Hello,

We build motion units and sell them from our catalogue to university labs and small machine builders. They want a fast, single-axis linear motion stage: a powered carriage on a straight guide, always mounted level. We expect to sell 200 a year.

Travel is 300 mm. The carriage takes a 10 kg payload with its centre of mass up to 50 mm above the table, and must reach 3 m/s with parts of up to 2 kg. We need 40 N of continuous thrust in a 25 °C room, and 230 N for up to 0.2 s. Many labs have dry air at 1.4 bar on 6 mm tube; with it they want 55 N continuous. Slow scans must run without detents, position must be read to 1 µm, and with the power off the carriage must push freely by hand.

The stage goes into existing frames. Their M5 bolts stand in two rows 505 mm apart, 70 mm apart within each row, and come from above or from the side. The bay is 600 mm long, 150 mm wide and 100 mm high, mating plugs and outside cables not counted. One person lifts the stage in, so keep it under 8 kg. Fixtures fasten with M4 screws on a 35 mm grid.

Our three-phase servo drive sits in a cabinet. It has a 160 V bus, a 5 V sensor supply and RS422 position input. Its motor output takes a four-pole 5.08 mm plug and a separate earth wire; its sensor cable ends in a 25-pin D-sub. A broken limit-sensor wire must read as end of travel. The moving part of the drive needs its own earth lead, and a worn moving cable must be replaceable without scrapping the motor. The rooms are clean and dry.

We have a general machine shop and an electronics bench, and regular suppliers for castings, mouldings, sheet metal, printed parts, springs, windings, rubber, gears, extrusions and surface finishing.

Regards,
Product management

The designer's answer:

**What the numbers ask for**

I estimate the moving carriage at 1.3 kg. With 10 kg on it, 230 N gives 230 / 11.3 = 20 m/s². With 2 kg, 200 N gives 61 m/s², so 3 m/s takes 3² / (2 × 61) = 74 mm. Speeding up and braking then fit in 300 mm.

The bolt rows fix the length. With end plates 13 mm thick, 492 mm remain between them. A 160 mm table and an 8 mm bumper at each end leave 316 mm of movement, 8 mm spare at each end.

**Pushing at 3 m/s without detents**

| Choice | Option | Outcome |
|---|---|---|
| Drive | Ball screw, 20 mm lead | 3 m/s needs 9,000 rpm; rejected |
| | Toothed belt | Stretches, and its teeth show in slow scans; rejected |
| | Iron-core linear motor | Detents, and a steady pull on the guide; rejected |
| | Ironless linear motor | No detents, no gearing, free by hand; chosen |
| Guide | Two narrow rails | Must be set parallel; rejected |
| | One wide rail, two blocks | One straight seat; chosen |
| Magnet slot | Facing up | Catches dropped screws; rejected |
| | Facing down | Needs a plate reaching round it; chosen |

**A motor beside the rail**

The 33 mm rail lies on top of the beam. The magnet track, 16 × 38 mm in section, hangs on the near side. Three 160 mm sections keep every coil between magnets over the whole movement.

The magnets leave a 4.8 mm gap for a 3.6 mm coil blade, so 0.6 mm is free on each side. The two halves of a section attract with an estimated 300 N. Level with the magnets' upper ends, where the steel cheek is 2.6 mm thick, that gives 300 × 12.5 / (159.5 × 2.6² / 6) = 21 MPa.

Thrust acts 28 mm beside the rail's centre. With the load over the rail, that is 230 × 28 / 85 = 76 N sideways on each block. The payload's 204 N of inertia acts about 101 mm above the thrust line and adds 204 × 101 / 85 = 242 N up or down per block. Ball guides of this size are rated in kilonewtons.

**Getting heat out of the blade**

Twelve flat coils, four to a phase, should give 14.6 N/A at 3.5 Ω a phase when warm. Then 40 N takes 2.74 A and 3 × 2.74² × 3.5 = 79 W. I expect about 120 °C in the winding and 127 °C at its three thermistors, which trip at 130 °C.

The coils' lower ends lie 6 mm deep in a grooved aluminium bar, which carries heat to the carriage. The blade is bonded 8.5 mm deep, so 230 N loads the bond with only about 0.1 MPa.

At 230 N the current is 15.8 A. Resistance takes 15.8 × 3.5 × √6 = 135 V of the 160 V bus, so full thrust fades above about 2 m/s, and about 200 N remain at 3 m/s. A 0.2 s burst puts 520 J into 65 g of copper, a rise of about 21 K. It must start below 130 − 5 − 21 = 104 °C at the thermistors, which may trip 5 K early. After long running at 40 N it would reach 127 + 21 = 148 °C and trip them, so they need a higher trip point. Only 7 K remain to the winding's 155 °C limit, and such thermistors trip up to 5 K early or late. One would have to be rated at least 153 °C to let the burst pass and at most 150 °C to protect the winding, so none fits. The winding must run at least 3 K cooler, or coils, resin and laminate must be of class H; the heat run must then confirm it.

Air enters a gallery in the bar and leaves by eight 1.5 mm jets. They blow up beside the blade, against the undersides of the inner magnets, so only part of the air sweeps the coils. At 55 N the winding gives off 79 × (55 / 40)² = 149 W, so the jets must be angled to blow into the gap beside the blade. That gap is only 0.6 mm wide: the jets' bore and lean, and whether they then carry off enough heat, have to be worked out and tested.

**Beam and carriage**

The beam is one milled piece, so the seats for rail, track, scale and end plates are finished in one clamping. Six pockets remove about 1.1 kg, which the 8 kg limit needs.

The carriage top spans both blocks. A side plate hangs from it, passes outside the track and holds the forcer bar below the slot. Each dowel pair has one round hole and one slot in the mating piece: two round pairs would bind as hole spacing varies.

**Position and ends of travel**

An optical head reads a tape scale on the beam's far side at 0.8 mm. Its bracket has a fence for the head and lies on the table's far face, so gap and yaw should need no setting; whether the tolerances from scale to fence stay within what the head allows has to be worked out.

Two Hall switches trip 3.5 mm before the bumpers meet. Their outputs conduct while the way is clear, so a broken wire reads as a limit.

**Six lines to a moving carriage**

A bought chain of 28 mm bend radius carries four cables, an earth lead and the air tube. The thickest cable is 3.5 mm, so it bends at eight diameters. The 6 mm tube bends at only 4.7 and must be a flexible grade. Rubber pads grip all six at the fixed end, and all but the tube at the carriage. Motor and Hall cables end in keyed plugs inside the side plate, clear of the potted forcer. Outside, a cable with a ferrite runs from the stage's power D-sub to the drive's plug.

**Making 200 a year**

This volume doesn't carry dies or moulds for the main pieces.

| Pieces | Material | Process and what it asks |
|---|---|---|
| Beam, end plates | Aluminium 6061-T6, nickel-plated | Milled; round pocket corners |
| Carriage top, side plate, forcer bar, sensor bracket, chain clamp | Aluminium 6061-T6, anodised | Milled; functional faces grouped by set-up |
| Yokes | Mild steel S235, nickel-plated | Milled; magnet seats and joint face together |
| Coil frame, skins | Glass-epoxy laminate FR4, class F grade | Frame routed from one face; skins cut flat |
| Connector bracket | Steel S355, 2 mm, nickel-plated | Laser-cut, bent; flange holes drilled afterwards |
| Plug cover, cable strap, chain clip | Stainless 304 | Laser-cut; only the clip is bent |
| Chain rods; chain post | 42CrMo4; 6061-T6 | Turned |
| Chain foot | PA12 | Printed from powder; cheeks spring over pins |
| Pads; plug foam | CR rubber; foam | Cut from sheet |
| Hall and limit boards | FR4 | Etched and assembled |

Rail, blocks, magnets, coils, scale, head, chain, connectors and fittings are bought.

**Putting it together, and taking it apart**

1. Screw down the rail. Glue magnets into the yokes, close each section in a screw jig and fix it to the beam. Lay the scale, the two limit magnets and the reference magnet.
2. Lay coils and sensors in the frame, solder, close and pot it, then bond the blade into the bar.
3. Build the carriage aside and slide it on from the right.
4. Fit the sensor bracket, end plates, chain and connectors.

To change a motor or Hall cable, move the table 133 mm right of centre. Four holes in the beam's foot then reach the side plate's screws. With the chain's head, the sensor bracket, the grease nipples and the block screws out, the table lifts off, and side plate and forcer slide out past a removed end plate. This needs access from below, so the stage usually leaves its frame.

**Check against the brief**

The model that follows still has bumpers for end stops, thermistors that trip at 130 °C, and upright jets. All three hold up its release.

| Target | Verdict |
|---|---|
| Frame bolts, 505 × 70 mm, from above or side | Met; side bolts go in from the near side, the upper left one with the air union taken out |
| M4 on 35 mm grid | Met, nine holes |
| Bay 600 × 150 × 100 mm | To be checked with shock absorbers; 533 × 131 × 90 mm with bumpers and the air union |
| Under 8 kg | To be tested; budget 6.9 kg, but my estimate piece by piece is nearer 7.4 kg, without shock absorbers |
| 300 mm travel | To be checked with shock absorbers; 316 mm between bumpers |
| 10 kg, 50 mm above table | Met by the guide: inertia, weight and side load put about 242 + 55 + 76 = 373 N on a block rated in kilonewtons |
| 3 m/s with 2 kg | To be tested; 74 mm to speed |
| 40 N continuous | Not assured with these thermistors, which may trip from 125 °C where I expect 127 °C; once they are changed, to be tested by a heat run |
| 230 N for 0.2 s | Missed straight after long running at 40 N; otherwise to be tested, up to about 2 m/s, thermistors below 104 °C |
| 55 N with air | Missed; estimate 46 N |
| No detents, free by hand | Met: no iron in the coils, no gearing or brake |
| 1 µm reading | Met as resolution; accuracy to be tested |
| Drive voltages, motor plug and 25-pin D-sub | Voltages and motor plug met: motor connectors for 250 V or more, a 5 V head with RS422, a four-pole 5.08 mm plug and a separate earth wire. 25-pin D-sub to be checked: the stage's is male; ask for the pin layout and gender of the drive's |
| Broken limit wire | Met |
| Earth lead to moving part | Met |
| Cable change without scrapping the motor | Met, but slow |

Weak spots, accepted except where I name a change:

- With 10 kg the stage peaks at about 2.3 m/s, since 200 N gives 18 m/s² over half the travel.
- The bumpers suit homing at 0.3 m/s, about 0.5 J. They won't stop a full-speed move; the drive's travel limits must. If drive or power fails, the carriage strikes an end plate. A safe stop is therefore missed, and shock absorbers for 230 × 0.316 = 73 J must replace the bumpers. The travel leaves them 16 mm of stroke at each end, which means at least 73 / 0.016 = 4.6 kN; whether guide, payload and end plates bear that, and whether their bodies fit among the frame bolts and in the bay, has to be worked out.
- The rail has no cover, which only a clean room allows.
- Frame and skins insulate a winding on a 160 V bus. Phenolic laminate would have little margin at 120 °C, and a heat run can't show how it ages, so they are of class F glass-epoxy laminate, which costs more and wears cutters faster. Plain FR4 won't do: the order must name the class. The heat run must be made with that laminate.

design.py (build123d, millimetres) builds the pieces and their assembly, and ends with product, the parts list, where each made piece names the folder of its shop programs. Its other words: bodies: what moves as one, the first standing still; joins: how the copies of a body hold; joints: a tree, each at 0 in the pose drawn; stops: copies that meet at the end of a range; loops: pins that close a linkage; cables: drawn only; order: each copy with the way it comes from, and how far; show: about six seconds of the product at work; limp: a chain's hinge; in_place: wound, tied or threaded where it sits; carries: the load of its use; yearly: how many are made in a year; spec: the ratings, loads, sizes and flows of such a product; drives: what moves each axis; tools: tool points with their payload. Part 1 of 3:

FILE: design.py
"""Linear motor actuator: ironless direct drive on one wide rail, 300 mm travel."""

import math
from functools import cache

from build123d import *


# The fixed pieces have their origin on the floor under the middle of the beam; those of the carriage under the middle of the table.
LEFT, RIGHT, NEAR, FAR, DOWN, UP = (-1, 0, 0), (1, 0, 0), (0, -1, 0), (0, 1, 0), (0, 0, -1), (0, 0, 1)
PITCH = {2.5: 0.45, 3: 0.5, 4: 0.7, 5: 0.8, 6: 1}
CLEARANCE = {2.5: 2.7, 3: 3.4, 4: 4.5, 5: 5.5}
COUNTERBORE = {3: 6.5, 4: 7.5, 5: 9.5}
LEAD_IN = 0.3
DOWEL_PLAY = (1, 0.03)  # along and across a dowel's slot: the first dowel of a pair locates, and the second, in the slot, only clocks

# Axis
TRAVEL = 300
SPAN = 492  # between the end plates
POSE = 133

# Rail and blocks: wide ball guide of size 17
RAIL_Y, RAIL_SEAT = 5, 64
RAIL_W, RAIL_H, RAIL_L = 33, 9, SPAN - 1
RAIL_PITCH, RAIL_ROWS, RAIL_COUNT, RAIL_SINK, RAIL_TAP = 40, 18, 13, 5.3, 10
RAIL_HOLES = [((k - RAIL_COUNT // 2) * RAIL_PITCH, RAIL_Y + s * RAIL_ROWS / 2, RAIL_SEAT) for s in (-1, 1) for k in range(RAIL_COUNT)]
BLOCK_L, BLOCK_BODY, BLOCK_W, BLOCK_GAP, BLOCK_TAP = 51, 33.6, 50, 2.5, 5
BLOCK_TOP = RAIL_SEAT + 17
BLOCK_X = (-42.5, 42.5)
BLOCK_PATTERN = [(x, RAIL_Y + y) for x in (-7.5, 7.5) for y in (-14.5, 14.5)]
CAP_STEP = 0.4  # of the end caps, behind the block's steel body
GREASE_PORT, GREASE_TAP, GREASE_WAY = (21, RAIL_Y + BLOCK_W / 2 - CAP_STEP, BLOCK_TOP - 4), 4, 7  # M3 in the far side of an end cap
GREASE_AT = [(x + GREASE_PORT[0], *GREASE_PORT[1:]) for x in BLOCK_X]

# Magnet track, slot downward
SECTION, SECTIONS, SEAM = 160, (-1, 0, 1), 0.5
TRACK_SEAT, TRACK_W, TRACK_H = -15, 16, 38
TRACK_TOP = RAIL_SEAT
TRACK_FACE, TRACK_BOTTOM, SLOT_Y = TRACK_SEAT - TRACK_W, TRACK_TOP - TRACK_H, TRACK_SEAT - TRACK_W / 2
CHEEK, BACK, INNER_W = 2.6, 9, 4  # the yokes' cheeks, their closed back, and the inner yoke's share of it
SLOT_TOP, YOKE_SPLIT, TRACK_SCREW_Z = TRACK_TOP - BACK, TRACK_SEAT - INNER_W, TRACK_TOP - BACK / 2
YOKE_SCREW_X, YOKE_SINK = (-72, -48, -16, 16, 48, 72), 3.2
MOUNT_X, MOUNT_SINK, MOUNT_TAP = tuple(32 * k for k in range(-2, 3)), 5, 6
JIG_HOLES, JIG_D, JIG_DEPTH = [(x, -22, TRACK_TOP) for x in (-24, 24)], 3, 1
POLE, MAGNET, MAGNET_Z = 8, (7, 3, 25), 38.7  # pole pitch and magnets: neighbours alternate, and north faces south across the gap
MAGNET_X = [POLE * (k + 0.5) - SECTION / 2 for k in range(SECTION // POLE)]
SEAT_W, RIB_H, RIB_TOP, SEAT_TOP = MAGNET[0] + 0.1, 0.5, 45, MAGNET_Z + MAGNET[2] / 2  # each magnet lies between ribs and against a ledge
TRACK_DOWEL_X, TRACK_DOWEL_L, DOWEL_DEPTH = (-56, 56), 14, 6  # from the outer yoke through the inner one into the beam
JACKING_X = (-40, 40)  # M4 in the inner yoke, for the jig that closes a section

# Beam
FOOT_Y, FOOT_H = -42, 10
LEDGE_X, LEDGE_Y, LEDGE_CHAMFER = (-140, 220), -45.3, 1  # keeps the chain's lower run out of the carriage's way
BACK_Y, WALL_Y, WALL_TOP = 25, 24.5, 44  # the scale's raised face, and the wall below it
RELIEF_Y = -11.5  # room for the forcer's bar
SHOULDER, LIP, LIP_Z = 1.5, 1, TRACK_TOP + 0.1
BEAM_TOP = RAIL_SEAT + SHOULDER
GROOVE = (RAIL_Y - RAIL_W / 2 - 0.5, RAIL_Y + RAIL_W / 2)  # the rail lies against the far shoulder
BAY_PITCH, BAY_L, BAY_Z, BAY_DEPTH, BAY_R = 78, 66, (6, WALL_TOP - 1), 30, 8.5  # pockets between the ribs
BAY_X = [BAY_PITCH * (k - 2.5) for k in range(6)]
BASE_HOLES, BASE_TAP = [(2 * k * BAY_PITCH, y, 0) for k in (-1, 0, 1) for y in (-4, 17)], 12  # M6 to the machine
TRACK_HOLES = [(k * SECTION + x, TRACK_SEAT, TRACK_SCREW_Z) for k in SECTIONS for x in MOUNT_X]
TRACK_DOWELS = [(k * SECTION + x, TRACK_SEAT, TRACK_SCREW_Z) for k in SECTIONS for x in TRACK_DOWEL_X]
BEAM_DOWEL_DEPTH = TRACK_DOWEL_L - DOWEL_DEPTH - INNER_W + 0.5

# End plates: the actuator is bolted through them with M5, from above or from the side
PLATE_T, PLATE_W, PLATE_H = 13, 84, 85
PLATE_X = (SPAN + PLATE_T) / 2
BOLT_SPACING, BOLT_SINK, SIDE_SINK_D = 70, 15, 9
BOLT_Y = (-BOLT_SPACING / 2, BOLT_SPACING / 2)
BOLT_Z = tuple(PLATE_H / 2 + y for y in BOLT_Y)
END_SCREWS, END_SINK, END_TAP = [(y, z) for y in (-6, 6) for z in (20, 47)], 5.5, 10.5
END_DOWELS, END_DOWEL_DEPTH = [(y, 33.5) for y in (-6, 6)], 6.5
BRACKET_SCREW_Z = (15.5, 56.5)
FRAME_EARTH, EARTH_TAP, LUG_ANGLES = (-238, FOOT_Y, FOOT_H / 2), 7, (-17, 20)  # the beam's earth screw behind the hoods, with two lugs

# Carriage top
TABLE_L, TABLE_Y, TABLE_Z = 160, (-44.5, 38.5), 90
UNDERSIDE = RAIL_SEAT + BLOCK_GAP
GRID, GRID_TAP = 35, 7
GRID_HOLES = [(GRID * i, GRID * j, TABLE_Z) for i in (-1, 0, 1) for j in (-1, 1)] + [(-75, GRID, TABLE_Z)]
GRID_MIDDLE = [(GRID * i, 0, TABLE_Z) for i in (-1, 0, 1)]
LOAD_NEAR, LOAD_FAR = ([(x, y, TABLE_Z) for x in (-58, 58)] for y in (-29, 25))
BLOCK_HOLES, BLOCK_SINK = [(b + x, y, TABLE_Z) for b in BLOCK_X for x, y in BLOCK_PATTERN], 5
BUMPER_D, BUMPER_L, BUMPER_STUD, BUMPER_TAP = 10, 8, 5, 6
BUMPER_AT = [(y, 81) for y in (-31, 29)]
STROKE = SPAN / 2 - TABLE_L / 2 - BUMPER_L  # from the middle until the bumpers meet an end plate
POCKET_R = 3.5
WINDOW_X, WINDOW_Z, WINDOW_R, WINDOW_DEPTH = (-77.5, -60.5), (UNDERSIDE - 1.5, BLOCK_TOP), 4.5, 10
BLOCK_POCKET = (-71.5, 71.5, RAIL_Y - BLOCK_W / 2 - 0.5, RAIL_Y + BLOCK_W / 2, BLOCK_TOP)  # its far wall is the blocks' shoulder
RAIL_NOTCH = (-TABLE_L / 2 - 5, TABLE_L / 2 + 5, RAIL_Y - RAIL_W / 2 - 1, RAIL_Y + RAIL_W / 2 + 1, RAIL_SEAT + RAIL_H + 1)
CROSSING_X, STRAP_Z = (WINDOW_X[0], -68), 75.3  # the way of the encoder and limit cables over the rail, and the face that they lie on
CABLE_WAYS = [
    (*WINDOW_X, -42, -27.5, 78.5),  # behind the window
    (*CROSSING_X, -38, 36.5, 78.5),  # under the bumpers' studs
    (*CROSSING_X, -28, 24.5, BLOCK_TOP),  # over the rail
    (WINDOW_X[0], -50.5, -28, -16, STRAP_Z),  # the strap's seat
]

# Side plate
SIDE_Y, SIDE_BOTTOM = (TABLE_Y[0], -33.5), 11.5
SIDE_MID = sum(SIDE_Y) / 2
SIDE_SCREW_X, SIDE_GRIP, SIDE_TAP = tuple(32 * k - 24 for k in range(4)), 12, 9.5  # from below
KEY_HOLES = [(POSE + x, SIDE_MID, 0) for x in SIDE_SCREW_X]  # in the beam's foot: the side plate's screws come out through them
SIDE_DOWEL_X, SIDE_SLOT_DEPTH = (-32, 56), 4.5
RAMP, RAMP_ANGLE, RAMP_TOP = 3, 20, {-1: 23, 1: 57}  # lead-ins at the two ends, as high as the chain passes them
RAMP_L = RAMP / math.tan(math.radians(RAMP_ANGLE))
LEAD_FLOOR, WAY_FLOOR, COVER_SEAT = -42.5, -39.6, -35.5
LEAD_WAYS = {  # from x, to x, from z, to z, floor at y; each plug lies with its socket in a nest, and their leads pass over its ends
    "seat for the cover": (-69.5, -39, 45, UNDERSIDE + 5, COVER_SEAT),
    "way for the leads": (-69.5, -39, 13.5, 53, WAY_FLOOR),
    "way for the cables": (-69.5, -60, 45, 60, WAY_FLOOR),
    "room for the pad": (-69.5, -60, 52, UNDERSIDE + 5, LEAD_FLOOR),
    "nest for the Hall plug": (-69.5, -61.1, 27, 45, LEAD_FLOOR),
    "nest for the motor plug": (-59.9, -47.1, 22, 44, LEAD_FLOOR),
}
AIR_X, AIR_BORE, AIR_DEPTH, AIR_PORT, ELBOW_TAP, BARB_Z = -73.5, 4.2, 52, 2.5, 5.5, 75.5
O_RING, O_RING_SEAT = (3, 1), (5.2, 0.8)

# Forcer's bar
FORCER_L = 146
FORCER_X = (-TABLE_L / 2, FORCER_L - TABLE_L / 2)
BAR_Y, BAR_Z = (SIDE_Y[1], SIDE_Y[1] + 21), (SIDE_BOTTOM, TRACK_BOTTOM - 1)
BLADE_T, BLADE_Z, BOND = 3.6, (16.5, SLOT_TOP - 0.7), 0.08  # the blade is bonded into the bar's groove with potting resin, centred in a jig
BRIDGE_X, BRIDGE_Z, BRIDGE_R = -68, 18.5, 1.5  # up to this x the groove is shallower, and the air port passes under it
BLADE_STEP = (FORCER_X[0] - 2, BRIDGE_X + 2, BLADE_Z[0] - 2, BRIDGE_Z)  # from x, to x, from z, to z
BAR_HOLE_Z, BAR_SCREW_X, BAR_SINK, BAR_TAP = 16, tuple(29 * k - 34 for k in range(4)), 4, 6
BAR_DOWEL_X, BAR_SLOT_DEPTH = (-14, 60), 5.5
PHASE_POCKET, HALL_POCKET, LEAD_POCKET_R = (-62.5, -47.5, 13), (-70.5, -64.5, 20), 1.5  # from x, to x, floor at z; an earthed wall parts them
GALLERY_Y, PLUG_TAP, PLUG_RECESS, JET_D = -16.8, 6, (6.8, 10), 1.5
GALLERY_X = (FORCER_X[0], FORCER_X[1] - PLUG_RECESS[1])
JETS = [(sum(FORCER_X) / 2 + 2 * POLE * (k - 3.5), GALLERY_Y - 2.2, BAR_Z[1]) for k in range(8)]
EARTH_AT, LUG_T, LOCK_T = (-43.5, BAR_Y[0], 17.5), 0.8, 0.4

# Forcer's blade: a laminate frame between two skins places the coils and sensors, holds the resin, and insulates the winding from the bar
SKIN, FRAME_WALL, FRAME_PLAY = 0.2, 1.3, 0.05
FRAME_T = BLADE_T - 2 * SKIN
FRAME_Y = (SLOT_Y - FRAME_T / 2, SLOT_Y + FRAME_T / 2)
COIL, COIL_SIDE, COIL_R, COIL_BOTTOM = (10.3, 3.1, 33), 4.3, 5, 19  # the coils' lower ends lie in the groove, and give their heat to the bar
COIL_Y, COIL_Z, COIL_PITCH = FRAME_Y[0] + COIL[1] / 2, COIL_BOTTOM + COIL[2] / 2, 4 * POLE / 3
COIL_X = [FORCER_X[1] - FRAME_WALL - FRAME_PLAY - COIL[0] / 2 - COIL_PITCH * k for k in range(12)]
NEST, TOOTH_H = (COIL[0] + 2 * FRAME_PLAY, COIL[2] + 2 * FRAME_PLAY, COIL_R + FRAME_PLAY), 2.2  # teeth between the coils' round ends set their pitch
LINK_WAY_Z, WAY_DEPTH, WIRE_D, SLEEVE_D = (17.5, 22), 1.8, 0.45, 0.9  # the coils' links lie below them
PHASE_EXIT = (COIL_X[-1] - 2, COIL_X[-1] + 2, LINK_WAY_Z[0], COIL_BOTTOM)  # from x, to x, from z, to z
BEAD_D, BEAD_NOTCH, SENSOR_WAY_Z, SENSOR_LEAD_D = 2.6, 3, 53, 0.6  # the thermistors' leads lie above the coils, behind a wall
BEAD_Z = COIL_Z + COIL[2] / 2 - COIL_R + math.sqrt((COIL_R + BEAD_D / 2) ** 2 - (COIL_R + (COIL_PITCH - COIL[0]) / 2) ** 2)
BEAD_X = [COIL_X[-1] + COIL_PITCH * (k + 0.5) for k in range(3)]  # at the hot end, each against two coils, so that all three phases are watched
HALL_W, HALL_H, HALL_T, HALL_R, HALL_Z = 14.2, 33.4, 0.8, 1, 36.5
HALL_AT = (FORCER_X[0] + FRAME_WALL + FRAME_PLAY + HALL_W / 2, FRAME_Y[0], HALL_Z)  # its back lies on the near skin; parts and solder joints face the resin
HALL_HOLES = [(-69 + 1.5 * i, 21.5 + 1.5 * j) for i in range(3) for j in range(2)]  # x and z of the leads
HALL_EXIT = (-70, -65, 20.5, 24)  # from x, to x, from z, to z
SENSOR_PADS = [(-66.3, 51.5), (-68.3, 51.5)]  # x and z of the thermistors' leads
HALL_PITCH = 2 * POLE / 3  # 120 electrical degrees
TERMINAL, TERMINAL_PITCH, TURRET = (11.8, 2, 4.5), 4, (1.5, 4.5)
TERMINAL_AT = (sum(PHASE_POCKET[:2]) / 2, SLOT_Y - BLADE_T / 2, 16)

# The forcer's short leads end in keyed sockets, which lie with the plugs of the chain's cables under a cover in the side plate
MOTOR_PLUG, HALL_PLUG, PLUG_NOSE = (11.9, 5.2, 8), (7.6, 4.9, 6), 4
MOTOR_SOCKET_L, HALL_SOCKET_L, MOTOR_POLES, CORE_D, PIGTAIL_D = 10, 8, (-3.5, 0, 3.5), 1.3, 2
MOTOR_PLUG_AT, HALL_PLUG_AT = (-53.5, COVER_SEAT - MOTOR_PLUG[1] / 2, 34), (-65.3, COVER_SEAT - HALL_PLUG[1] / 2, 37)  # where plug meets socket
STRAP_T, STRAP_TAP, GRIP_L, GRIP_SQUEEZE = 1.5, 5.5, 6, 0.6  # cover and strap are screwed down, and press the cables into rubber pads
COVER_X, COVER_Z, COVER_SCREWS = (-69.2, -39.3), (30, 63), [(x, COVER_SEAT, 58.5) for x in (-54, -44)]
COVER_NOTCH = (-47.5, 42)  # from x, to z: room for the earth lead
FOAM_W, FOAM_L, FOAM_T = 7, 12, 3  # one in each nest
SIDE_LANES, SIDE_GRIP_Z = {"hall": -67.8, "motor": -64.4, "earth": -61.5}, 58.5
STRAP_LEG, STRAP_TONGUE = (-77, -51, -26.7, -20.5), (-68.6, 21)  # from x, to x, from y, to y; the tongue, to x and y, keeps the cables off the rail
STRAP_SCREWS = [(x, sum(STRAP_LEG[2:]) / 2, STRAP_Z) for x in (-64, -55)]
TOP_LANES, TOP_GRIP_Y = {"encoder": -75, "limits": -71.3}, -21

# Encoder and limits, on the far side
SCALE_Z, SCALE_W, SCALE_T, SCALE_L = 54, 6, 0.2, 384
SCALE_CLAMP = (12, 0.7, 10)  # low enough for the head to pass
HEAD_X, HEAD, HEAD_GAP, HEAD_SCREWS = 40, (36, 14.8, 13.5), 0.8, 25
HEAD_Y = BACK_Y + SCALE_T + HEAD_GAP + HEAD[1] / 2
HOLDER_X, HOLDER_Y, HOLDER_Z = (-17, 59), (27, 41.7), (UNDERSIDE - 6, UNDERSIDE)  # sensor bracket
UPSTAND_TOP, FENCE_Y, FENCE_H = 77, HEAD_Y + HEAD[1] / 2, 1.5  # the upstand lies on the table's far face and the head on the fence: they set gap and yaw
HOLDER_SCREWS, HOLDER_SINK = [(x, HOLDER_Y[1], 72) for x in (-9, 51)], 1.7  # from the far side
HEAD_HOLES = [(HEAD_X + s * HEAD_SCREWS / 2, HEAD_Y, HOLDER_Z[0]) for s in (-1, 1)]
LIMIT_W, LIMIT_H, LIMIT_T, LIMIT_Z, SOCKET_Z = 34, 16, 1.6, 52, 55.5  # limit board
HEAD_SEAT = (LIMIT_W / 2, HOLDER_X[1] + 5, HOLDER_Y[0] - 5, FENCE_Y)  # from x, to x, from y, to y
LEG_Y, LEG_BOTTOM, LEG_GROOVE, GROOVE_Y = 32, LIMIT_Z - LIMIT_H / 2, 4.5, 34
SWITCH_X, SWITCH_Z, LIMIT_SCREW_X, WASHER_T = 13.5, 47.5, (-6, 6), 0.5
LIMIT_AT = STROKE - 3.5 + SWITCH_X + 4.5  # a switch trips 4.5 short of its magnet, and 3.5 before the bumpers meet
TARGET_D, TARGET_T = 4, 2
TARGETS = [(-LIMIT_AT, BACK_Y, SWITCH_Z), (LIMIT_AT, BACK_Y, SWITCH_Z), (HEAD_X, BACK_Y, 59.3)]  # two limits and the reference mark

# Cable chain: pitch 20, 37 x 15 outside, bend radius 28
LINK, LINK_W, LINK_H, LINK_WALL, LINK_BAR, LINK_PLAY, PIVOT_D = 20, 37, 15, 1.65, 1.9, 0.25, 5
LINKS, LINK_BEND, CHAIN_R = 26, 42, 28  # the last link is the head, which hangs on the carriage's post
CLIP_T, CLIP_W, CLIP_LIP, CLIP_BELOW = 1, 16, 7, 6.5
POST_L = LINK_W + 0.2  # the chain's head turns on the post
CHAIN_Y = TABLE_Y[0] - CLIP_T - POST_L / 2
CHAIN_FOOT, SKIRT_Z = (-153, 14.5), 2  # first pivot, and the lower edge of the foot's cheeks
POST_X, POST_Z, POST_D, POST_BORE, POST_TAP = -46, CHAIN_FOOT[1] + 2 * CHAIN_R, 8, 5.2, 13.5
CLAMP_X, CLAMP_Z, CLAMP_LEG, CLAMP_BAR, CLAMP_R = (-178, -166), (0.5, 31), 4, 5, 3
ANCHOR_AT, ANCHOR_TAP, CABLE_FLOOR, PAD_T, PAD_SQUEEZE = (sum(CLAMP_X) / 2, FOOT_Y, FOOT_H / 2), 11, 9.5, 10, 0.8
ROD_D, ROD_BORE, ROD_OUT = 5.5, 3.2, 38
ROD_SOCKET, ROD_TAP = (ROD_D + 0.1, 6), 7.5  # the socket takes the rod's bending, and the screw only holds it in
ROD_L = ROD_OUT + ROD_SOCKET[1]
ROD_REST = [(x, FOOT_Y, CHAIN_FOOT[1] - (LINK_H + ROD_D) / 2) for x in (-21, 101)]
ROD_GUIDE = (23.5, TABLE_Y[0], 82)
BEND_R = 11  # of the cables where they lie still
LANES = {"air": (6, -74.5), "hall": (3, -69), "motor": (3.5, -65), "encoder": (3.5, -60.7), "limits": (2.5, -57), "earth": (2, -53.8)}  # diameter, y

# Connector bracket, square to the beam
BRACKET_T, BRACKET_R, BRACKET_Y, BRACKET_Z = 2, 2, -89, (0.5, PLATE_H)
BRACKET_X = (-SPAN / 2 - PLATE_T, -SPAN / 2 - PLATE_T + BRACKET_T)
FLANGE_Z, RELIEF, CORNER_R = (12, 60), 2, 3
DSUB_Y, DSUB_Z = {"motor": -77.5, "feedback": -57}, 41
JACK, JACK_D, JACK_HOLE, POST_HEX, JACK_POST_L, JACK_SCREW_L = 47.04, 2.85, 3.1, 4.5, 11.5, 10  # D-sub shell size B, UNC 4-40
DSUB_FLANGE, DSUB_SHELL, DSUB_CUTOUT = (0.8, 12.5, 53), (39.9, 9.2), (41.5, 10.4)
HOOD_L, HOOD_W, HOOD_T, HOOD_WALL, HOOD_EAR, HOOD_SINK = 39, 41, 15.5, 1.3, 6, 3
HOOD_EXIT, GROMMET_BORE = (10.6, 3), {"motor": 5.1, "feedback": 6.1}  # each 0.4 under the cable or bundle that it grips
HOOD_SCREWS = [(30, z) for z in (-10.3, 10.3)]
HOOD_NECK, HOOD_PANEL, HOOD_LIP = (26, 12.6), 0.3, (2.5, 34, 5)  # neck: from x, width; the outside hood's lip: reach, length, inner edge
INSERT_EXIT, INSERT_BORE, JACK_NECK, JACK_THREAD_L = 12, 10.2, 2.1, 3.6  # the outside hood's cord grip and captive screws
BOND_AT, BOND_TAP = (19.5, -1.5, 14.5), 5.5  # its earth boss
UNION_AT, UNION_D, UNION_ENDS = (BRACKET_X[1], -67.5, 76), 12, (-13, 8)  # push-in union for 6 mm tube, M12 x 1

OUTSIDE_D = 11
COILED = [(-345, -79, 25), (-386, -72, 12), (-430, -51, 14), (-471, -15, 28), (-503, 16, 40), (-518, 56, 40), (-503, 94, 32), (-465, 117, 27), (-416, 133, 26),
          (-368, 158, 23), (-318, 156, 18), (-280, 117, 17), (-268, 58, 10), (-289, -2, 7), (-336, -35, 6), (-387, -43, 6), (-445, -26, 6), (-494, 8, 9),
          (-516, 58, 14), (-511, 106, 20), (-475, 143, 23), (-416, 154, 31), (-353, 157, 36), (-302, 132, 34), (-273, 89, 26), (-274, 42, 19), (-302, 7, 18),
          (-344, -4, 10), (-392, 1, 7), (-436, 19, 9), (-466, 57, 13), (-461, 105, 9), (-417, 139, 6), (-356, 140, 7), (-302, 101, 6), (-288, 41, 7),
          (-312, -6, 6), (-356, -27, 9), (-404, -18, 6), (-452, 9, 9), (-482, 58, 16), (-478, 110, 16), (-438, 142, 14), (-390, 151, 12), (-339, 140, 20),
          (-298, 100, 28), (-282, 41, 31), (-300, -11, 28), (-343, -39, 26), (-402, -37, 18), (-461, 1, 13), (-494, 55, 10), (-500, 112, 9), (-486, 162, 9), (-460, 187, 9)]
TIES = [[(-488, 138, 29), (-491, 142, 15), (-486, 136, 3), (-476, 125, 2), (-465, 113, 2), (-455, 101, 2), (-451, 97, 13), (-459, 106, 24), (-467, 115, 34), (-477, 126, 33)],
        [(-295, 49, 8), (-289, 48, 2), (-277, 46, 2), (-266, 44, 3), (-262, 44, 13), (-267, 42, 23), (-274, 40, 32), (-283, 40, 37), (-290, 43, 30), (-292, 48, 19)]]
FERRITE_AT, FERRITE_WAY, FERRITE_L, COLLAR = (-431, 199, 10), (79, 26, 17), 84, 6
PLUG_AT, PLUG_WAY, PLUG_ACROSS = (-271, 169, 139), (2, 1, 10), (8, 4, -2)
PLUG_POLES = [(-2, 5.08 * (k - 1.5)) for k in range(4)]
FERRULE_AT, FERRULE_WAY = (-254, 164, 110), (-2, 1, 10)


def slab(x, y, z, mode=Mode.ADD):
    """A box between the given pairs of coordinates."""
    with Locations((sum(x) / 2, sum(y) / 2, sum(z) / 2)):
        Box(abs(x[1] - x[0]), abs(y[1] - y[0]), abs(z[1] - z[0]), mode=mode)


def about(middle, size):
    return middle - size / 2, middle + size / 2


def facing(point, way):
    """The place of a piece at point, with its z along way."""
    return Plane(point, z_dir=way).location


def turned(*profile):
    """A solid of revolution about z, from its half section (r, z)."""
    with BuildPart() as solid:
        with BuildSketch(Plane.XZ):
            Polygon(*profile, align=None)
        revolve(axis=Axis.Z)
    return solid.part


def holes(points, way, *steps, lead_in=0):
    """Holes that enter at the points and run along way; each step is a diameter and the depth at which it ends."""
    r = steps[0][0] / 2
    profile, top = ([(0, 0), (r + lead_in, 0)] if lead_in else [(0, 0)]), lead_in
    for d, depth in steps:
        profile += [(d / 2, top), (d / 2, depth)]
        top = depth
    tool = turned(*profile, (0, top))
    with Locations(*[facing(p, way) for p in points]):
        add(tool, mode=Mode.SUBTRACT)


def tapped(points, way, d, depth, through=False):
    """Tapped holes; the core of a blind one goes two pitches deeper."""
    core = [] if through else [(d - PITCH[d], depth + 2 * PITCH[d])]
    holes(points, way, (d, depth), *core, lead_in=LEAD_IN)


def counterbored(points, way, d, sink, depth):
    holes(points, way, (COUNTERBORE[d], sink), (CLEARANCE[d], depth))


def reamed(points, way, d=3, depth=DOWEL_DEPTH):
    holes(points, way, (d, depth), (d - 0.2, depth + 1), lead_in=LEAD_IN)


def slotted(points, way, depth, d=3, along=RIGHT):
    """Dowel slots that enter at the points and run along way; they are long on the line of their pair of dowels."""
    with BuildPart(mode=Mode.PRIVATE) as tool:
        with BuildSketch():
            SlotOverall(*(d + play for play in DOWEL_PLAY))
        extrude(amount=depth)
        with BuildSketch():
            SlotOverall(*(d + play + 2 * LEAD_IN for play in DOWEL_PLAY))
        extrude(amount=LEAD_IN, taper=45)
    with Locations(*[Plane(p, x_dir=along, z_dir=way).location for p in points]):
        add(tool.part, mode=Mode.SUBTRACT)


def rod_sockets(points, deeper=0):
    """Their mouths lie so much in front of the points."""
    floor = ROD_SOCKET[1] + deeper
    holes([(x, y - deeper, z) for x, y, z in points], FAR, (ROD_SOCKET[0], floor), (3, floor + ROD_TAP), (3 - PITCH[3], floor + ROD_TAP + 2 * PITCH[3]), lead_in=LEAD_IN)


def pocket(x0, x1, y0, y1, z, height, r):
    """A pocket with round corners, from z over height."""
    with BuildSketch(Plane.XY.offset(z)) as outline:
        with Locations(((x0 + x1) / 2, (y0 + y1) / 2)):
            RectangleRounded(x1 - x0, y1 - y0, r)
    extrude(outline.sketch, amount=height, mode=Mode.SUBTRACT)


def recess(x0, x1, z0, z1, y, depth, r):
    """A pocket with round corners in an upright face, from y over depth."""
    with BuildSketch(Plane.XZ.offset(-y)) as outline:
        with Locations(((x0 + x1) / 2, (z0 + z1) / 2)):
            RectangleRounded(x1 - x0, z1 - z0, r)
    extrude(outline.sketch, amount=-depth, mode=Mode.SUBTRACT)


def dee(length, width, r):
    """The outline of a D-sub shell: its long way along the sketch's y, its ends leaning 10 degrees."""
    lean = width * math.tan(math.radians(10))
    with BuildSketch(mode=Mode.PRIVATE) as outline:
        Polygon((-width / 2, -length / 2), (width / 2, lean - length / 2), (width / 2, length / 2 - lean), (-width / 2, length / 2), align=None)
        fillet(outline.vertices(), r)
    return outline.sketch


def make_beam():
    with BuildPart() as beam:
        with BuildSketch(Plane.YZ):
            Polygon((FOOT_Y, 0), (WALL_Y, 0), (WALL_Y, WALL_TOP), (BACK_Y, WALL_TOP), (BACK_Y, BEAM_TOP),
                    (GROOVE[1], BEAM_TOP), (GROOVE[1], RAIL_SEAT), (GROOVE[0], RAIL_SEAT), (GROOVE[0], BEAM_TOP),
                    (TRACK_SEAT - LIP, BEAM_TOP), (TRACK_SEAT - LIP, LIP_Z), (TRACK_SEAT, LIP_Z), (TRACK_SEAT, TRACK_BOTTOM),
                    (RELIEF_Y, TRACK_BOTTOM), (RELIEF_Y, FOOT_H), (FOOT_Y, FOOT_H), align=None)
        extrude(amount=SPAN / 2, both=True)
        with BuildSketch(Plane.YZ.offset(LEDGE_X[0])):
            Polygon((LEDGE_Y, 0), (FOOT_Y, 0), (FOOT_Y, FOOT_H), (LEDGE_Y + LEDGE_CHAMFER, FOOT_H), (LEDGE_Y, FOOT_H - LEDGE_CHAMFER), align=None)
        extrude(amount=LEDGE_X[1] - LEDGE_X[0])
        with BuildSketch(Plane.XZ.offset(-BACK_Y)):
            with Locations(*[(x, sum(BAY_Z) / 2) for x in BAY_X]):
                RectangleRounded(BAY_L, BAY_Z[1] - BAY_Z[0], BAY_R)
        extrude(amount=BAY_DEPTH, mode=Mode.SUBTRACT)
        tapped(RAIL_HOLES, DOWN, 4, RAIL_TAP)
        tapped(TRACK_HOLES, FAR, 3, MOUNT_TAP)
        reamed(TRACK_DOWELS[::2], FAR, depth=BEAM_DOWEL_DEPTH)
        slotted(TRACK_DOWELS[1::2], FAR, BEAM_DOWEL_DEPTH)
        tapped(BASE_HOLES, UP, 6, BASE_TAP)
        holes(KEY_HOLES, UP, (COUNTERBORE[4], FOOT_H))
        rod_sockets(ROD_REST, FOOT_Y - LEDGE_Y)
        tapped([FRAME_EARTH], FAR, 3, EARTH_TAP)
        tapped([ANCHOR_AT], FAR, 5, ANCHOR_TAP)
        holes(TARGETS, NEAR, (TARGET_D + 0.1, TARGET_T), lead_in=LEAD_IN)
        for s in (-1, 1):
            tapped([(s * SPAN / 2, y, z) for y, z in END_SCREWS], (-s, 0, 0), 5, END_TAP)
            holes([(s * SPAN / 2, y, z) for y, z in END_DOWELS], (-s, 0, 0), (4, END_DOWEL_DEPTH), lead_in=LEAD_IN)
    return beam.part


def make_end_plate():
    """The same at both ends; +x is its outer face."""
    with BuildPart() as plate:
        slab(about(0, PLATE_T), about(0, PLATE_W), (0, PLATE_H))
        holes([(0, y, PLATE_H) for y in BOLT_Y], DOWN, (COUNTERBORE[5], BOLT_SINK), (CLEARANCE[5], PLATE_H))
        for s in (-1, 1):
            holes([(0, s * PLATE_W / 2, z) for z in BOLT_Z], (0, -s, 0), (SIDE_SINK_D, BOLT_SINK), (CLEARANCE[5], PLATE_W / 2))
            tapped([(0, s * PLATE_W / 2, z) for z in BRACKET_SCREW_Z], (0, -s, 0), 3, (PLATE_W - BOLT_SPACING) / 2, through=True)
        counterbored([(PLATE_T / 2, y, z) for y, z in END_SCREWS], LEFT, 5, END_SINK, PLATE_T)
        reamed([(-PLATE_T / 2, *END_DOWELS[0])], RIGHT, 4, END_DOWEL_DEPTH)
        slotted([(-PLATE_T / 2, *END_DOWELS[1])], RIGHT, END_DOWEL_DEPTH, 4, FAR)
    return plate.part


def magnet_seats(cheek, way):
    """Ribs between the magnets and a ledge above them, on the cheek's face at that y."""
    high = (cheek, cheek + way * RIB_H)
    slab(about(0, SECTION - SEAM), high, (SEAT_TOP, SLOT_TOP))
    with BuildSketch(Plane.XZ.offset(-cheek)) as ribs:
        with Locations(*[(x + POLE / 2, TRACK_BOTTOM) for x in MAGNET_X[:-1]]):
            Rectangle(POLE - SEAT_W, RIB_TOP - TRACK_BOTTOM, align=(Align.CENTER, Align.MIN))
    extrude(ribs.sketch, amount=-way * RIB_H)


def make_outer_yoke():
    """Cheek and spacer in one: the track's back has no seam near its face."""
    with BuildPart() as yoke:
        with BuildSketch(Plane.YZ):
            Polygon((TRACK_FACE, TRACK_BOTTOM), (TRACK_FACE + CHEEK, TRACK_BOTTOM), (TRACK_FACE + CHEEK, SLOT_TOP), (YOKE_SPLIT, SLOT_TOP),
                    (YOKE_SPLIT, TRACK_TOP), (TRACK_FACE, TRACK_TOP), align=None)
        extrude(amount=(SECTION - SEAM) / 2, both=True)
        magnet_seats(TRACK_FACE + CHEEK, 1)
        reamed([(x, YOKE_SPLIT, TRACK_SCREW_Z) for x in TRACK_DOWEL_X], NEAR)
        for places, sink in ((YOKE_SCREW_X, YOKE_SINK), (MOUNT_X, MOUNT_SINK)):
            counterbored([(x, TRACK_FACE, TRACK_SCREW_Z) for x in places], FAR, 3, sink, TRACK_W)
        holes(JIG_HOLES, DOWN, (JIG_D, JIG_DEPTH))
    return yoke.part


def make_inner_yoke():
    with BuildPart() as yoke:
        with BuildSketch(Plane.YZ):
            Polygon((TRACK_SEAT - CHEEK, TRACK_BOTTOM), (TRACK_SEAT, TRACK_BOTTOM), (TRACK_SEAT, TRACK_TOP), (YOKE_SPLIT, TRACK_TOP),
                    (YOKE_SPLIT, SLOT_TOP), (TRACK_SEAT - CHEEK, SLOT_TOP), align=None)
        extrude(amount=(SECTION - SEAM) / 2, both=True)
        magnet_seats(TRACK_SEAT - CHEEK, -1)
        for places, d in ((YOKE_SCREW_X, 3), (JACKING_X, 4)):
            tapped([(x, YOKE_SPLIT, TRACK_SCREW_Z) for x in places], FAR, d, INNER_W, through=True)
        holes([(TRACK_DOWEL_X[0], YOKE_SPLIT, TRACK_SCREW_Z)], FAR, (3, INNER_W), lead_in=LEAD_IN)
        slotted([(TRACK_DOWEL_X[1], YOKE_SPLIT, TRACK_SCREW_Z)], FAR, INNER_W)
        holes([(x, YOKE_SPLIT, TRACK_SCREW_Z) for x in MOUNT_X], FAR, (CLEARANCE[3], INNER_W))
    return yoke.part


def make_carriage_top():
    with BuildPart() as top:
        slab(about(0, TABLE_L), TABLE_Y, (UNDERSIDE, TABLE_Z))
        for *outline, ceiling in (BLOCK_POCKET, RAIL_NOTCH, *CABLE_WAYS):
            pocket(*outline, UNDERSIDE, ceiling - UNDERSIDE, POCKET_R)
        recess(*WINDOW_X, *WINDOW_Z, TABLE_Y[0], WINDOW_DEPTH, WINDOW_R)
        counterbored(BLOCK_HOLES, DOWN, 4, BLOCK_SINK, TABLE_Z - BLOCK_TOP)
        for d, blind, through in ((4, GRID_HOLES, GRID_MIDDLE), (5, LOAD_NEAR, LOAD_FAR)):
            tapped(blind, DOWN, d, GRID_TAP)
            tapped(through, DOWN, d, TABLE_Z - BLOCK_TOP, through=True)
        tapped([(x, SIDE_MID, UNDERSIDE) for x in SIDE_SCREW_X], UP, 4, SIDE_TAP)
        reamed([(SIDE_DOWEL_X[0], SIDE_MID, UNDERSIDE)], UP)
        slotted([(SIDE_DOWEL_X[1], SIDE_MID, UNDERSIDE)], UP, SIDE_SLOT_DEPTH)
        tapped(STRAP_SCREWS, UP, 3, STRAP_TAP)
        far_wall = TABLE_Y[1] - BLOCK_POCKET[3]
        tapped([(x, TABLE_Y[1], z) for x, _, z in HOLDER_SCREWS], NEAR, 3, far_wall, through=True)
        holes([(x, TABLE_Y[1], z) for x, _, z in GREASE_AT], NEAR, (GREASE_WAY, far_wall), lead_in=LEAD_IN)
        tapped([(POST_X, TABLE_Y[0], POST_Z)], FAR, 5, POST_TAP)
        rod_sockets([ROD_GUIDE])
        for s in (-1, 1):
            tapped([(s * TABLE_L / 2, y, z) for y, z in BUMPER_AT], (-s, 0, 0), 3, BUMPER_TAP)
    return top.part


def make_side_plate():
    with BuildPart() as plate:
        slab(about(0, TABLE_L), SIDE_Y, (SIDE_BOTTOM, UNDERSIDE))
        for *outline, floor in LEAD_WAYS.values():
            recess(*outline, floor, SIDE_Y[1] - floor, POCKET_R)
        for s, top in RAMP_TOP.items():
            with BuildSketch(Plane.XY.offset(SIDE_BOTTOM)):
                Polygon((s * TABLE_L / 2, SIDE_Y[0]), (s * TABLE_L / 2, SIDE_Y[0] + RAMP), (s * (TABLE_L / 2 - RAMP_L), SIDE_Y[0]), align=None)
            extrude(amount=top - SIDE_BOTTOM, dir=UP, mode=Mode.SUBTRACT)
        tapped(COVER_SCREWS, NEAR, 3, STRAP_TAP)
        height = UNDERSIDE - SIDE_BOTTOM
        counterbored([(x, SIDE_MID, SIDE_BOTTOM) for x in SIDE_SCREW_X], UP, 4, height - SIDE_GRIP, height)
        reamed([(x, SIDE_MID, UNDERSIDE) for x in SIDE_DOWEL_X], DOWN)
        counterbored([(x, SIDE_Y[0], BAR_HOLE_Z) for x in BAR_SCREW_X], FAR, 3, BAR_SINK, SIDE_Y[1] - SIDE_Y[0])
        reamed([(x, SIDE_Y[1], BAR_HOLE_Z) for x in BAR_DOWEL_X], NEAR)
        # Cooling air comes down from the elbow and crosses an O-ring to the forcer
        holes([(AIR_X, SIDE_MID, UNDERSIDE)], DOWN, (5, ELBOW_TAP), (AIR_BORE, AIR_DEPTH), lead_in=LEAD_IN)
        holes([(AIR_X, SIDE_Y[1], BAR_HOLE_Z)], NEAR, O_RING_SEAT, (AIR_PORT, SIDE_Y[1] - SIDE_MID))
    return plate.part


def make_forcer_bar():
    with BuildPart() as bar:
        slab(FORCER_X, BAR_Y, BAR_Z)
        groove = about(SLOT_Y, BLADE_T + 2 * BOND)
        slab(FORCER_X, groove, (BRIDGE_Z, BAR_Z[1]), Mode.SUBTRACT)
        pocket(BRIDGE_X, FORCER_X[1] + 5, *groove, BLADE_Z[0], BRIDGE_Z - BLADE_Z[0], BRIDGE_R)
        for (x0, x1, floor), back in ((PHASE_POCKET, TERMINAL_AT[1]), (HALL_POCKET, SLOT_Y)):
            pocket(x0, x1, BAR_Y[0] - 5, back, floor, BAR_Z[1] - floor, LEAD_POCKET_R)
        tapped([(x, BAR_Y[0], BAR_HOLE_Z) for x in BAR_SCREW_X] + [EARTH_AT], FAR, 3, BAR_TAP)
        reamed([(BAR_DOWEL_X[0], BAR_Y[0], BAR_HOLE_Z)], FAR)
        slotted([(BAR_DOWEL_X[1], BAR_Y[0], BAR_HOLE_Z)], FAR, BAR_SLOT_DEPTH)
        holes([(FORCER_X[1], GALLERY_Y, BAR_HOLE_Z)], LEFT, PLUG_RECESS)
        for x, way in zip(GALLERY_X, (RIGHT, LEFT)):
            holes([(x, GALLERY_Y, BAR_HOLE_Z)], way, (6, PLUG_TAP), (6 - PITCH[6], FORCER_L / 2), lead_in=LEAD_IN)
        holes([(AIR_X, BAR_Y[0], BAR_HOLE_Z)], FAR, (AIR_PORT, GALLERY_Y - BAR_Y[0]))
        holes(JETS, DOWN, (JET_D, BAR_Z[1] - BAR_HOLE_Z))
    return bar.part


def frame_rooms():
    """What is cut out of the coil frame, from its far face: from x, to x, from z, to z, depth, corner radius."""
    (w, h, r), coils = NEST, (COIL_X[-1], COIL_X[0])
    board = about(HALL_AT[0], HALL_W + 2 * FRAME_PLAY), about(HALL_AT[2], HALL_H + 2 * FRAME_PLAY)
    return {
        "between the teeth": [(*coils, *about(COIL_Z, h - 2 * TOOTH_H), FRAME_T, 2)],
        "coil nest": [(*about(x, w), *about(COIL_Z, h), FRAME_T, r) for x in COIL_X],
        "way for the links": [(PHASE_EXIT[0], coils[1] + 2, *LINK_WAY_Z, WAY_DEPTH, 1)],
        "way out for the phases": [(*PHASE_EXIT[:3], LINK_WAY_Z[1], FRAME_T, 1)],
        "board nest": [(*board[0], *board[1], FRAME_T, HALL_R)],
        "thermistor notch": [(*about(x, BEAD_NOTCH), COIL_Z + h / 2 - 2 * TOOTH_H, board[1][1], FRAME_T, 1) for x in BEAD_X],
        "way for the sensor leads": [(HALL_AT[0], BEAD_X[-1] + BEAD_NOTCH, SENSOR_WAY_Z, BLADE_Z[1] + 2, WAY_DEPTH, 1)],
        "step over the air port": [(*BLADE_STEP, FRAME_T, 1)],
    }


@cache
def make_coil_frame():
    rooms = [room for kind in frame_rooms().values() for room in kind]
    with BuildPart() as frame:
        slab(FORCER_X, FRAME_Y, BLADE_Z)
        for *outline, depth, r in rooms:
            recess(*outline, FRAME_Y[1], -depth, r)
    return frame.part


def skin_outline(*exits):
    """A skin of the blade in x and z, with its step and the holes that leads leave by."""
    with BuildSketch(mode=Mode.PRIVATE) as outline:
        with Locations((FORCER_X[0], BLADE_Z[0])):
            Rectangle(FORCER_L, BLADE_Z[1] - BLADE_Z[0], align=Align.MIN)
        for x0, x1, z0, z1 in (BLADE_STEP, *exits):
            with Locations((x0, z0)):
                RectangleRounded(x1 - x0, z1 - z0, 0.5, align=Align.MIN, mode=Mode.SUBTRACT)
    return outline.sketch


def flat(outline, thickness):
    """A piece that is cut from sheet, lying on z = 0."""
    with BuildPart() as piece:
        extrude(outline, amount=thickness, dir=UP)
    return piece.part


def make_near_skin():
    return flat(skin_outline(PHASE_EXIT, HALL_EXIT), SKIN)


def make_far_skin():
    return flat(skin_outline(), SKIN)


def cover_outline():
    """In x and z."""
    (x0, x1), (z0, z1), (notch_x, notch_z) = COVER_X, COVER_Z, COVER_NOTCH
    with BuildSketch(mode=Mode.PRIVATE) as outline:
        Polygon((x0, z0), (notch_x, z0), (notch_x, notch_z), (x1, notch_z), (x1, z1), (x0, z1), align=None)
        fillet(outline.vertices(), 2)
        with Locations(*[(x, z) for x, _, z in COVER_SCREWS]):
            Circle(CLEARANCE[3] / 2, mode=Mode.SUBTRACT)
    return outline.sketch


def make_plug_cover():
    return flat(cover_outline(), STRAP_T)


def strap_outline():
    """In x and y."""
    (x0, x1, y0, y1), (x2, y2) = STRAP_LEG, STRAP_TONGUE
    with BuildSketch(mode=Mode.PRIVATE) as outline:
        Polygon((x0, y0), (x1, y0), (x1, y1), (x2, y1), (x2, y2), (x0, y2), align=None)
        fillet(outline.vertices().sort_by_distance((x2, y1))[1:], 2)
        fillet(outline.vertices().sort_by_distance((x2, y1))[0], 0.5)
        with Locations(*[p[:2] for p in STRAP_SCREWS]):
            Circle(CLEARANCE[3] / 2, mode=Mode.SUBTRACT)
    return outline.sketch


def make_cable_strap():
    return flat(strap_outline(), STRAP_T)


def grip_outline(lanes, span, gap):
    """A rubber pad across its cables, with a step for each: its back is y = 0, and they lie on a face at y = gap."""
    cables = [(LANES[name][0], x) for name, x in lanes.items()]
    steps = [span[0], *[(a + d / 2 + b - e / 2) / 2 for (d, a), (e, b) in zip(cables, cables[1:])], span[1]]
    face = [(x, gap - d + GRIP_SQUEEZE) for k, (d, _) in enumerate(cables) for x in steps[k:k + 2]]
    with BuildSketch(mode=Mode.PRIVATE) as outline:
        Polygon((span[0], 0), (span[1], 0), *reversed(face), align=None)
    return outline.sketch


def side_pad_outline():
    return grip_outline(SIDE_LANES, LEAD_WAYS["room for the pad"][:2], COVER_SEAT - LEAD_FLOOR)


def top_pad_outline():
    return grip_outline(TOP_LANES, (CROSSING_X[0], STRAP_TONGUE[0]), BLOCK_TOP - STRAP_Z)


def make_side_pad():
    return flat(side_pad_outline(), GRIP_L)


def make_top_pad():
    return flat(top_pad_outline(), GRIP_L)


def foam_outline():
    with BuildSketch(mode=Mode.PRIVATE) as outline:
        RectangleRounded(FOAM_W, FOAM_L, 1)
    return outline.sketch


def make_plug_foam():
    return flat(foam_outline(), FOAM_T)


def make_sensor_bracket():
    with BuildPart() as bracket:
        slab(HOLDER_X, HOLDER_Y, HOLDER_Z)
        slab(HOLDER_X, (TABLE_Y[1], HOLDER_Y[1]), (HOLDER_Z[1], UPSTAND_TOP))
        slab((LIMIT_W / 2, HOLDER_X[1]), HOLDER_Y, (HOLDER_Z[0] - FENCE_H, HOLDER_Z[0]))
        pocket(*HEAD_SEAT, HOLDER_Z[0], -FENCE_H, POCKET_R)
        slab(about(0, LIMIT_W), (LEG_Y, HOLDER_Y[1]), (LEG_BOTTOM, HOLDER_Z[0]))
        slab(about(0, LIMIT_W), (GROOVE_Y, HOLDER_Y[1]), about(SCALE_Z, LEG_GROOVE), Mode.SUBTRACT)
        counterbored(HOLDER_SCREWS, NEAR, 3, HOLDER_SINK, HOLDER_Y[1] - TABLE_Y[1])
        tapped(HEAD_HOLES, UP, 3, HOLDER_Z[1] - HOLDER_Z[0], through=True)
        tapped([(x, HOLDER_Y[1], SWITCH_Z) for x in LIMIT_SCREW_X], NEAR, 2.5, HOLDER_Y[1] - LEG_Y, through=True)
    return bracket.part


def connector_web():
    """The connector bracket's web in y and z, up to where its bend begins."""
    root, bend = -PLATE_W / 2, -PLATE_W / 2 - BRACKET_T - BRACKET_R
    with BuildSketch(mode=Mode.PRIVATE) as web:
        with Locations((BRACKET_Y, BRACKET_Z[0])):
            Rectangle(root - 0.5 - BRACKET_Y, BRACKET_Z[1] - BRACKET_Z[0], align=Align.MIN)
        fillet(web.vertices().group_by(Axis.X)[0], CORNER_R)
        with Locations((bend, FLANGE_Z[0])):
            Rectangle(root - bend, FLANGE_Z[1] - FLANGE_Z[0], align=Align.MIN, mode=Mode.SUBTRACT)
        with Locations((root, FLANGE_Z[0] - RELIEF / 2), (root, FLANGE_Z[1] + RELIEF / 2)):
            SlotCenterToCenter(2 * (root - bend), RELIEF, mode=Mode.SUBTRACT)
        cutout = dee(*DSUB_CUTOUT, 2.5)
        with Locations(*[(y, DSUB_Z) for y in DSUB_Y.values()]):
            add(cutout, mode=Mode.SUBTRACT)
            with GridLocations(0, JACK, 1, 2):
                Circle(JACK_HOLE / 2, mode=Mode.SUBTRACT)
        with Locations(UNION_AT[1:]):
            Circle(UNION_D / 2 + 0.1, mode=Mode.SUBTRACT)
    return web.sketch

def angle_section(corner, legs, t, r):
    """A sheet bent square, from its outer corner; legs are its outside lengths along the sketch's x and y, with their signs."""
    (u, v), (a, b) = corner, legs
    tu, tv = math.copysign(t, a), math.copysign(t, b)
    with BuildSketch(mode=Mode.PRIVATE) as section:
        Polygon((u, v), (u + a, v), (u + a, v + tv), (u + tu, v + tv), (u + tu, v + b), (u, v + b), align=None)
        fillet(section.vertices().sort_by_distance((u + tu, v + tv))[0], r)
        fillet(section.vertices().sort_by_distance((u, v))[0], r + t)
    return section.sketch


def make_connector_bracket():
    root = -PLATE_W / 2
    web = Plane.YZ.offset(BRACKET_X[0]) * connector_web()
    flange = Plane.XY.offset(FLANGE_Z[0]) * angle_section((BRACKET_X[0], root), (PLATE_T, -BRACKET_T - BRACKET_R - 1), BRACKET_T, BRACKET_R)
    with BuildPart() as bracket:
        extrude(web, amount=BRACKET_T, dir=RIGHT)
        extrude(flange, amount=FLANGE_Z[1] - FLANGE_Z[0], dir=UP)
        holes([(-PLATE_X, root, z) for z in BRACKET_SCREW_Z], NEAR, (CLEARANCE[3], BRACKET_T))
    return bracket.part


def clamp_outline():
    """The chain clamp in y and z: a bridge over the chain's foot, with a toe that bears on the beam."""
    (y0, y1), (z0, z1) = about(CHAIN_Y, LINK_W), CLAMP_Z
    with BuildSketch(mode=Mode.PRIVATE) as outline:
        Polygon((y0, z0), (y0 + CLAMP_LEG, z0), (y0 + CLAMP_LEG, z1 - CLAMP_BAR), (y1 - CLAMP_LEG, z1 - CLAMP_BAR), (y1 - CLAMP_LEG, z0), (FOOT_Y, z0),
                (FOOT_Y, FOOT_H - 1), (y1, FOOT_H - 1), (y1, z1), (y0, z1), align=None)
        fillet([*outline.vertices().group_by(Axis.Y)[-2], outline.vertices().sort_by_distance((y1, FOOT_H - 1))[0]], CLAMP_R)
    return outline.sketch


def make_chain_clamp():
    outline = Plane.YZ.offset(CLAMP_X[0]) * clamp_outline()
    with BuildPart() as clamp:
        extrude(outline, amount=CLAMP_X[1] - CLAMP_X[0], dir=RIGHT)
        holes([ANCHOR_AT], NEAR, (CLEARANCE[5], FOOT_Y - CHAIN_Y + LINK_W / 2))
    return clamp.part


def pad_outline():
    """The rubber pad in y and z: it holds the cables and the tube down on the chain's foot."""
    (y0, y1), top = about(CHAIN_Y, LINK_W - 2 * CLAMP_LEG), CLAMP_Z[1] - CLAMP_BAR
    lanes = list(LANES.values())
    steps = [y0, *[(a + d / 2 + b - e / 2) / 2 for (d, a), (e, b) in zip(lanes, lanes[1:])], y1]
    underside = [(y, CABLE_FLOOR + d - PAD_SQUEEZE) for k, (d, _) in enumerate(lanes) for y in steps[k:k + 2]]
    with BuildSketch(mode=Mode.PRIVATE) as outline:
        Polygon(*dict.fromkeys(underside), (y1, top), (y0, top), align=None)
        fillet(outline.vertices().group_by(Axis.Y)[-1], CLAMP_R)
    return outline.sketch


def make_cable_pad():
    outline = Plane.YZ.offset(ANCHOR_AT[0] - PAD_T / 2) * pad_outline()
    with BuildPart() as pad:
        extrude(outline, amount=PAD_T, dir=RIGHT)
    return pad.part


def make_chain_clip():
    """Lies between the carriage and the chain's head, with its lip over the head's cheek."""
    top = POST_Z + LINK_H / 2 + 2 * CLIP_T
    section = Plane.YZ.offset(POST_X - CLIP_W / 2) * angle_section((TABLE_Y[0], top), (-CLIP_LIP, POST_Z - CLIP_BELOW - top), CLIP_T, CLIP_T)
    with BuildPart() as clip:
        extrude(section, amount=CLIP_W, dir=RIGHT)
        holes([(POST_X, TABLE_Y[0], POST_Z)], NEAR, (CLEARANCE[5], CLIP_T))
    return clip.part


def sleeve(d, bore, length):
    with BuildPart() as tube:
        Cylinder(d / 2, length, align=(Align.CENTER, Align.CENTER, Align.MIN))
        chamfer(tube.edges().filter_by(GeomType.CIRCLE), LEAD_IN)
        Hole(bore / 2)
    return tube.part


def make_chain_post():
    return sleeve(POST_D, POST_BORE, POST_L)


def make_chain_rod():
    return sleeve(ROD_D, ROD_BORE, ROD_L)


def make_hall_board():
    with BuildPart() as board:
        with BuildSketch():
            RectangleRounded(HALL_W, HALL_H, HALL_R)
        extrude(amount=HALL_T)
    return board.part


def make_limit_board():
    with BuildPart() as board:
        with BuildSketch():
            Rectangle(LIMIT_W, LIMIT_H)
            with Locations(*[(x, SWITCH_Z - LIMIT_Z) for x in LIMIT_SCREW_X]):
                Circle(CLEARANCE[2.5] / 2, mode=Mode.SUBTRACT)
        extrude(amount=LIMIT_T)
    return board.part


# Bought pieces


@cache
def make_coil():
    with BuildPart() as coil:
        with BuildSketch(Plane.XZ):
            RectangleRounded(COIL[0], COIL[2], COIL_R)
            RectangleRounded(COIL[0] - 2 * COIL_SIDE, COIL[2] - 2 * COIL_SIDE, COIL_R - COIL_SIDE, mode=Mode.SUBTRACT)
        extrude(amount=COIL[1] / 2, both=True)
    return coil.part


@cache
def make_thermistor():
    with BuildPart() as bead:
        Cylinder(BEAD_D / 2, COIL[1], rotation=(90, 0, 0))
        fillet(bead.edges().filter_by(GeomType.CIRCLE), 0.8)
    return bead.part


def make_potting():
    """Epoxy that fills the frame under vacuum, through its open top edge, while the skins are pressed flat between two plates.
    It also fills the board's nest, the ways of the wires and the bar's two lead pockets; these are drawn empty"""
    frame, coil, bead = make_coil_frame(), make_coil(), make_thermistor()
    with BuildPart() as resin:
        slab((COIL_X[-1] - COIL[0] / 2, COIL_X[0] + COIL[0] / 2), FRAME_Y, about(COIL_Z, COIL[2] - 2 * TOOTH_H))
        add(frame, mode=Mode.SUBTRACT)
        with Locations(*[(x, COIL_Y, COIL_Z) for x in COIL_X]):
            add(coil, mode=Mode.SUBTRACT)
        with Locations(*[(x, COIL_Y, BEAD_Z) for x in BEAD_X]):
            add(bead, mode=Mode.SUBTRACT)
    return resin.part


def make_motor_terminal():
    (w, t, h), floor = TERMINAL, PHASE_POCKET[2] - TERMINAL_AT[2]
    with BuildPart() as terminal:
        slab(about(0, w), (-t, 0), (floor, floor + h))
        with Locations(*[facing((x, -t, 0), NEAR) for x in (-TERMINAL_PITCH, 0, TERMINAL_PITCH)]):
            Cylinder(TURRET[0] / 2, TURRET[1], align=(Align.CENTER, Align.CENTER, Align.MIN))
    return terminal.part


def plug_nose(size, play):
    """The section in which a plug enters its socket; one corner is cut off as a key."""
    with BuildSketch(mode=Mode.PRIVATE) as section:
        Rectangle(size[0] - 1.4 + 2 * play, size[1] - 1.4 + 2 * play)
        chamfer(section.vertices().sort_by_distance(size[:2])[0], 1)
    return section.sketch


def lead_plug(size):
    """Its body stands on z = 0, and its nose points down."""
    nose = plug_nose(size, 0)
    with BuildPart() as plug:
        slab(about(0, size[0]), about(0, size[1]), (0, size[2]))
        extrude(nose, amount=PLUG_NOSE, dir=DOWN)
    return plug.part


def lead_socket(size, length):
    nose = plug_nose(size, 0.04)
    with BuildPart() as socket:
        slab(about(0, size[0]), about(0, size[1]), (-length, 0))
        extrude(nose, amount=PLUG_NOSE + 0.2, dir=DOWN, mode=Mode.SUBTRACT)
    return socket.part


def make_earth_lug():
    with BuildPart() as lug:
        with BuildSketch(Plane.XZ):
            Circle(2.8)
            Rectangle(2.6, 6, align=(Align.CENTER, Align.MIN))
            Circle(1.6, mode=Mode.SUBTRACT)
        extrude(amount=LUG_T)
        with Locations((0, -1.6, 7.5)):
            Cylinder(1.5, 5)
    return lug.part


def make_track_magnet():
    with BuildPart() as magnet:
        Box(*MAGNET)
    return magnet.part


def rail_section(play):
    """The rail in y and z about the middle of its seat: raceways above and below the waist of each flank."""
    w = RAIL_W / 2 + play
    half = [(w, 0), (w, 2.8), (w - 1.6, 3.8), (w - 1.6, 5.4), (w, 6.8), (w, 7.8 + play), (w - 1.2, RAIL_H + play)]
    with BuildSketch(mode=Mode.PRIVATE) as section:
        Polygon(*half, *[(-y, z) for y, z in reversed(half)], align=None)
    return Plane.YZ * Pos(RAIL_Y, RAIL_SEAT) * section.sketch


def make_rail():
    section, top = rail_section(0), RAIL_SEAT + RAIL_H
    with BuildPart() as rail:
        extrude(section, amount=RAIL_L / 2, both=True)
        slab(about(0, RAIL_L), about(RAIL_Y, 6), (top - 0.3, top), Mode.SUBTRACT)
        counterbored([(x, y, top) for x, y, _ in RAIL_HOLES], DOWN, 4, RAIL_SINK, RAIL_H)
    return rail.part


def make_guide_block():
    """Steel body between two end caps with seals, one with a grease port in its side; the ball tracks inside stay undrawn."""
    section = rail_section(0.04)
    with BuildPart() as block:
        slab(about(0, BLOCK_BODY), about(RAIL_Y, BLOCK_W), (UNDERSIDE, BLOCK_TOP))
        with BuildSketch(Plane.YZ):
            with Locations((RAIL_Y, (UNDERSIDE + BLOCK_TOP) / 2)):
                RectangleRounded(BLOCK_W - 2 * CAP_STEP, BLOCK_TOP - UNDERSIDE - 2 * CAP_STEP, 1.5)
        extrude(amount=BLOCK_L / 2, both=True)
        slab(about(0, BLOCK_BODY), about(RAIL_Y, 20), (BLOCK_TOP - 0.4, BLOCK_TOP), Mode.SUBTRACT)
        extrude(section, amount=BLOCK_L, both=True, mode=Mode.SUBTRACT)
        holes([(x, y, BLOCK_TOP) for x, y in BLOCK_PATTERN], DOWN, (4, BLOCK_TAP))
        holes([GREASE_PORT], NEAR, (3, GREASE_TAP))
    return block.part


def make_grease_nipple():
    """Its M3 thread points to -z; the ball valve inside stays undrawn."""
    nose = turned((0, -3), (1.5, -3), (1.5, 0), (1.2, 0), (1.2, 3.2), (1.7, 3.8), (1.7, 4.4), (1, 5.2), (0.5, 5.2), (0.5, 4.8), (0, 4.8))
    with BuildPart() as nipple:
        add(nose)
        hexagon(4, 0, 2.5)
    return nipple.part


def make_scale():
    with BuildPart() as tape:
        slab(about(HEAD_X, SCALE_L), (BACK_Y, BACK_Y + SCALE_T), about(SCALE_Z, SCALE_W))
    return tape.part


def make_scale_clamp():
    with BuildPart() as clamp:
        slab(about(0, SCALE_CLAMP[0]), (0, SCALE_CLAMP[1]), about(0, SCALE_CLAMP[2]))
        slab(about(0, SCALE_CLAMP[0]), (0, SCALE_T), about(0, SCALE_W), Mode.SUBTRACT)
    return clamp.part
